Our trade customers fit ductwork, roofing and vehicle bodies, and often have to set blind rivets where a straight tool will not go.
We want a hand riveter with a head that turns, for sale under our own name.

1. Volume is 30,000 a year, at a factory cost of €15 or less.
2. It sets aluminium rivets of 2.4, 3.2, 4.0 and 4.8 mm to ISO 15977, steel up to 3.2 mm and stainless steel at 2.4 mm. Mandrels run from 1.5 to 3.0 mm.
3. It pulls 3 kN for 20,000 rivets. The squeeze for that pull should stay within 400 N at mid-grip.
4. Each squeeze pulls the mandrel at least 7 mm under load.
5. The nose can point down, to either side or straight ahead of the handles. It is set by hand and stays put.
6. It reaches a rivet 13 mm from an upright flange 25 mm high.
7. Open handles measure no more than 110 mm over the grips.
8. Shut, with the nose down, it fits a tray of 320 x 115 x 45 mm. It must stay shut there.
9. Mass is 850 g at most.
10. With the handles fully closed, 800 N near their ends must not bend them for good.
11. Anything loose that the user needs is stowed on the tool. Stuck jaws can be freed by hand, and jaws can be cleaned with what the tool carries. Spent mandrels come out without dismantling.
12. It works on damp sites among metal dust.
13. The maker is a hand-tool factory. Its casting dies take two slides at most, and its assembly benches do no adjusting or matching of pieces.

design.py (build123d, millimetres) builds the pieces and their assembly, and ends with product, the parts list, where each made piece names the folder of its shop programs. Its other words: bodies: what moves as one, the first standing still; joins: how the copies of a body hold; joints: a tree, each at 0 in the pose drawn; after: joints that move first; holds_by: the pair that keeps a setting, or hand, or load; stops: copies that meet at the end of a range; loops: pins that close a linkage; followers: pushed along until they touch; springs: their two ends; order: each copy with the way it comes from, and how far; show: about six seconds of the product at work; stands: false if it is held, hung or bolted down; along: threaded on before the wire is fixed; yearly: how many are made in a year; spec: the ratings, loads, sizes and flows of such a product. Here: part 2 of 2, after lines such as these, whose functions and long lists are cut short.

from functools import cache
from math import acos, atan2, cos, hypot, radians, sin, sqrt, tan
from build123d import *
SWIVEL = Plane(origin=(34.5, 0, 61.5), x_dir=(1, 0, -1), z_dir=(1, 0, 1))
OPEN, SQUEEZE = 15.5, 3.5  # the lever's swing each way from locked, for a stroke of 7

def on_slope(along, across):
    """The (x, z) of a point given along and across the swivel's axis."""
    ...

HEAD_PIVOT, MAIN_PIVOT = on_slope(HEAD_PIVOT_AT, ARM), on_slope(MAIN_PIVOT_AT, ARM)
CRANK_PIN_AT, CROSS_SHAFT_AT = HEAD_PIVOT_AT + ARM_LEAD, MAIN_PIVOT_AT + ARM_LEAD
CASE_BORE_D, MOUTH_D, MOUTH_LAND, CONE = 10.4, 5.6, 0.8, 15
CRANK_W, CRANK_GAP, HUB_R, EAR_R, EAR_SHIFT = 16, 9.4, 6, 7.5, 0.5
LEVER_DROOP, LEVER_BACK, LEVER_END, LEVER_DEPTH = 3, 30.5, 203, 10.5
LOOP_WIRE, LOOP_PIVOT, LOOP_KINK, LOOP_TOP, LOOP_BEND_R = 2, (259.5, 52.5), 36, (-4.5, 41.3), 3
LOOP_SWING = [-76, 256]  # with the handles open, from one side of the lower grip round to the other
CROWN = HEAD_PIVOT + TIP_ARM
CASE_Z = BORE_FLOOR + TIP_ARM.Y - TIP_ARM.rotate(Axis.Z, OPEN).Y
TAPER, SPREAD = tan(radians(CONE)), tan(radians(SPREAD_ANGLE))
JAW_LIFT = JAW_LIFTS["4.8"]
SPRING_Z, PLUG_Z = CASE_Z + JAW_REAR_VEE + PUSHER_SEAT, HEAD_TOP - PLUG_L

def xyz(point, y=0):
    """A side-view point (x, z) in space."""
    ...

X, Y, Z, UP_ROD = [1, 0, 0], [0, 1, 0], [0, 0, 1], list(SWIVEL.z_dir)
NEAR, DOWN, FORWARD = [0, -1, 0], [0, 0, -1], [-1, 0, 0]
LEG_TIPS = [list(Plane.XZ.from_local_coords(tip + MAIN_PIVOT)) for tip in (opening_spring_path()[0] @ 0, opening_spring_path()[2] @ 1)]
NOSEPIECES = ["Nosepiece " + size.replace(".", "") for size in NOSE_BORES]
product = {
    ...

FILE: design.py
    "joins": [
        ["Axle-1", "Head-1", "glue"],  # thread lock
        ["Upper grip-1", "Lever-1", "press"],  # over the lever's barbs
        ["Lower grip-1", "Body-1", "press"],  # and pinned by the lock loop's ends
        ["Wrench-1", "Upper grip-1", "press"],  # only pinched by the soft pocket, and pulled out by hand
        ["Pull rod-1", "Crank pin-1", "glue"],  # thread lock
    ],

    "joints": [
        {"name": "lock", "type": "hinge", "on": "frame", "moves": "loop", "at": xyz(LOOP_PIVOT), "axis": Y, "range": LOOP_SWING, "after": {"lever": -OPEN},
         "holds_by": ["Lock loop-1", "Lower grip-1"]},  # locked, a slight squeeze frees it from its seat
        {"name": "lever", "type": "hinge", "on": "frame", "moves": "lever", "at": xyz(MAIN_PIVOT), "axis": Y, "range": [-OPEN, SQUEEZE], "after": {"lock": 120},
         "holds_by": ["Lock loop-1", "Upper grip-1"]},  # with the play of the pins it opens about 3 degrees further
        {"name": "swivel", "type": "hinge", "on": "frame", "moves": "head", "at": list(SWIVEL.origin), "axis": UP_ROD, "holds_by": ["Leaf spring-1", "Axle-1"]},
        # Only the rod turns all round; cross shaft and crank swing 19 and the case slides 7, between the lever's stops
        {"name": "cross shaft", "type": "hinge", "on": "lever", "moves": "cross shaft", "at": xyz(on_slope(CROSS_SHAFT_AT, 0)), "axis": Y},
        {"name": "rod", "type": "hinge", "on": "cross shaft", "moves": "rod", "at": xyz(on_slope(CROSS_SHAFT_AT, 0)), "axis": UP_ROD},
        {"name": "crank", "type": "hinge", "on": "head", "moves": "crank", "at": xyz(HEAD_PIVOT), "axis": Y},
        {"name": "pull", "type": "slide", "on": "head", "moves": "case", "at": [0, 0, CASE_Z], "axis": Z},
        # The jaws lie loose in the cone, kept opposite each other by pusher and nosepiece
        {"name": "rear jaw", "type": "slide", "on": "case", "moves": "rear jaw", "at": [MOUTH_D / 2, 0, CASE_Z], "axis": [TAPER, 0, 1], "range": [0, JAW_LIFT * hypot(1, TAPER)]},
        {"name": "front jaw", "type": "slide", "on": "case", "moves": "front jaw", "at": [-MOUTH_D / 2, 0, CASE_Z], "axis": [-TAPER, 0, 1], "range": [0, JAW_LIFT * hypot(1, TAPER)]},
        {"name": "pusher", "type": "slide", "on": "case", "moves": "pusher", "at": [0, 0, SPRING_Z], "axis": Z, "range": [0, JAW_LIFT * (1 - TAPER * SPREAD)]},
    ],
    "loops": [*[{"between": ["crank", "rod"], "at": xyz(on_slope(CRANK_PIN_AT, 0), side * (CRANK_GAP + CRANK_W) / 4), "axis": Y} for side in (-1, 1)],
              {"between": ["case", "crank"], "type": "slot", "at": xyz(CROWN), "axis": Y, "along": X}],
    "followers": [{"joint": "rear jaw", "between": ["Jaw-1", "Nosepiece 48-1"], "toward": -1},
                  {"joint": "front jaw", "between": ["Jaw-2", "Nosepiece 48-1"], "toward": -1},
                  {"joint": "pusher", "between": ["Jaw pusher-1", "Jaw-1"], "toward": -1}],
    "stops": [{"joint": "lever", "at": -OPEN, "between": ["Jaw case-1", "Head-1"]}, {"joint": "lever", "at": SQUEEZE, "between": ["Upper grip-1", "Lower grip-1"]},
              *[{"joint": "lock", "at": at, "between": ["Lock loop-1", "Lower grip-1"]} for at in LOOP_SWING]],
    "springs": [{"copy": "Jaw spring-1", "from": ["pusher", [0, 0, SPRING_Z]], "to": ["head", [0, 0, PLUG_Z]]},
                {"copy": "Opening spring-1", "from": ["frame", LEG_TIPS[0]], "to": ["lever", LEG_TIPS[1]]}],
    "order": [
        {"put": ["Body-1"]},
        {"put": ["Leaf spring-1"], "from": Z, "travel": 60},
        {"put": ["Axle-1"], "from": UP_ROD, "travel": 70},
        {"put": ["Joint washer-1"], "from": [-1, 0, -1], "travel": 20},
        {"put": ["Head-1"], "from": [-1, 0, -1], "travel": 20},  # screwed onto the axle, which draws the leaf spring down
        {"put": ["Jaw case-1"], "from": Z, "travel": 70},
        {"group": "crank", "steps": [{"put": ["Crank-1"]}, {"put": ["Crank pin-1"], "from": NEAR, "travel": 20}]},
        {"put": ["@crank"], "path": [[4.5, 0, 0], [2, 0, -2], [0, 0, -30]]},
        {"put": ["Head pin-1"], "from": NEAR, "travel": 35},
        {"put": ["Clip-2"], "from": FORWARD, "travel": 12},
        {"put": ["Cap plate-1"], "from": Z, "travel": 20},
        {"put": ["Cap screw-1", "Cap screw-2"], "from": Z, "travel": 15},
        {"put": ["Jaw-1"], "from": Z, "travel": 70},
        {"put": ["Jaw-2"], "from": Z, "travel": 70},
        {"put": ["Jaw pusher-1"], "from": Z, "travel": 60},
        {"put": ["Jaw spring-1"], "from": Z, "travel": 55},
        {"put": ["Cap plug-1"], "from": Z, "travel": 15},
        {"put": ["Push tube-1"], "from": UP_ROD, "travel": 80},  # its end squares the crank pin, and it leads the rod to the thread
        {"put": ["Opening spring-1"], "from": Z, "travel": 55},
        {"group": "lever", "steps": [{"put": ["Lever-1"]}, {"put": ["Cross shaft-1"], "from": NEAR, "travel": 25}]},
        {"put": ["@lever"], "from": UP_ROD, "travel": 60},  # winds up the opening spring
        {"put": ["Main pin-1"], "from": NEAR, "travel": 35},
        {"put": ["Clip-1"], "from": FORWARD, "travel": 12},
        {"put": ["Pull rod-1"], "from": UP_ROD, "travel": 80},
        {"put": ["Lower grip-1"], "from": X, "travel": 125},
        {"put": ["Upper grip-1"], "from": [1, 0, -tan(radians(LEVER_DROOP))], "travel": 125},
        {"put": ["Wrench-1"], "path": [[-27, 0, 0], [0, -30, 0]]},
        {"put": ["Lock loop-1"], "from": X, "travel": 30},  # its legs are sprung apart over the lower grip
        {"put": [name + "-1" for name in NOSEPIECES], "from": DOWN, "travel": 15},
    ],

    "show": [{"move": {"lever": 2}, "seconds": 0.3}, {"move": {"lock": 150}, "seconds": 0.6}, {"move": {"lever": -OPEN}, "seconds": 0.7},
             {"move": {"lever": SQUEEZE}, "seconds": 0.9}, {"move": {"lever": -OPEN}, "seconds": 0.5}, {"move": {"swivel": 180}, "seconds": 1.2},
             {"move": {"lever": SQUEEZE}, "seconds": 0.9}, {"move": {"lever": -OPEN}, "seconds": 0.5}, {"move": {"swivel": 360}, "seconds": 1}],
    "stands": False,
    "spec": {
        "size": [280, None, None],
        "grams": 750,
        "work": [{"drive": "lever", "by": "hand", "out": "pull", "travel": 7, "newtons": 3000}],  # a 4.8 aluminium rivet, squeezed at the handles' ends or with both hands; cone, lug, barrel and pivots are greased
        "loads": [{"joint": "lever", "newtons": 800}],
    },
}
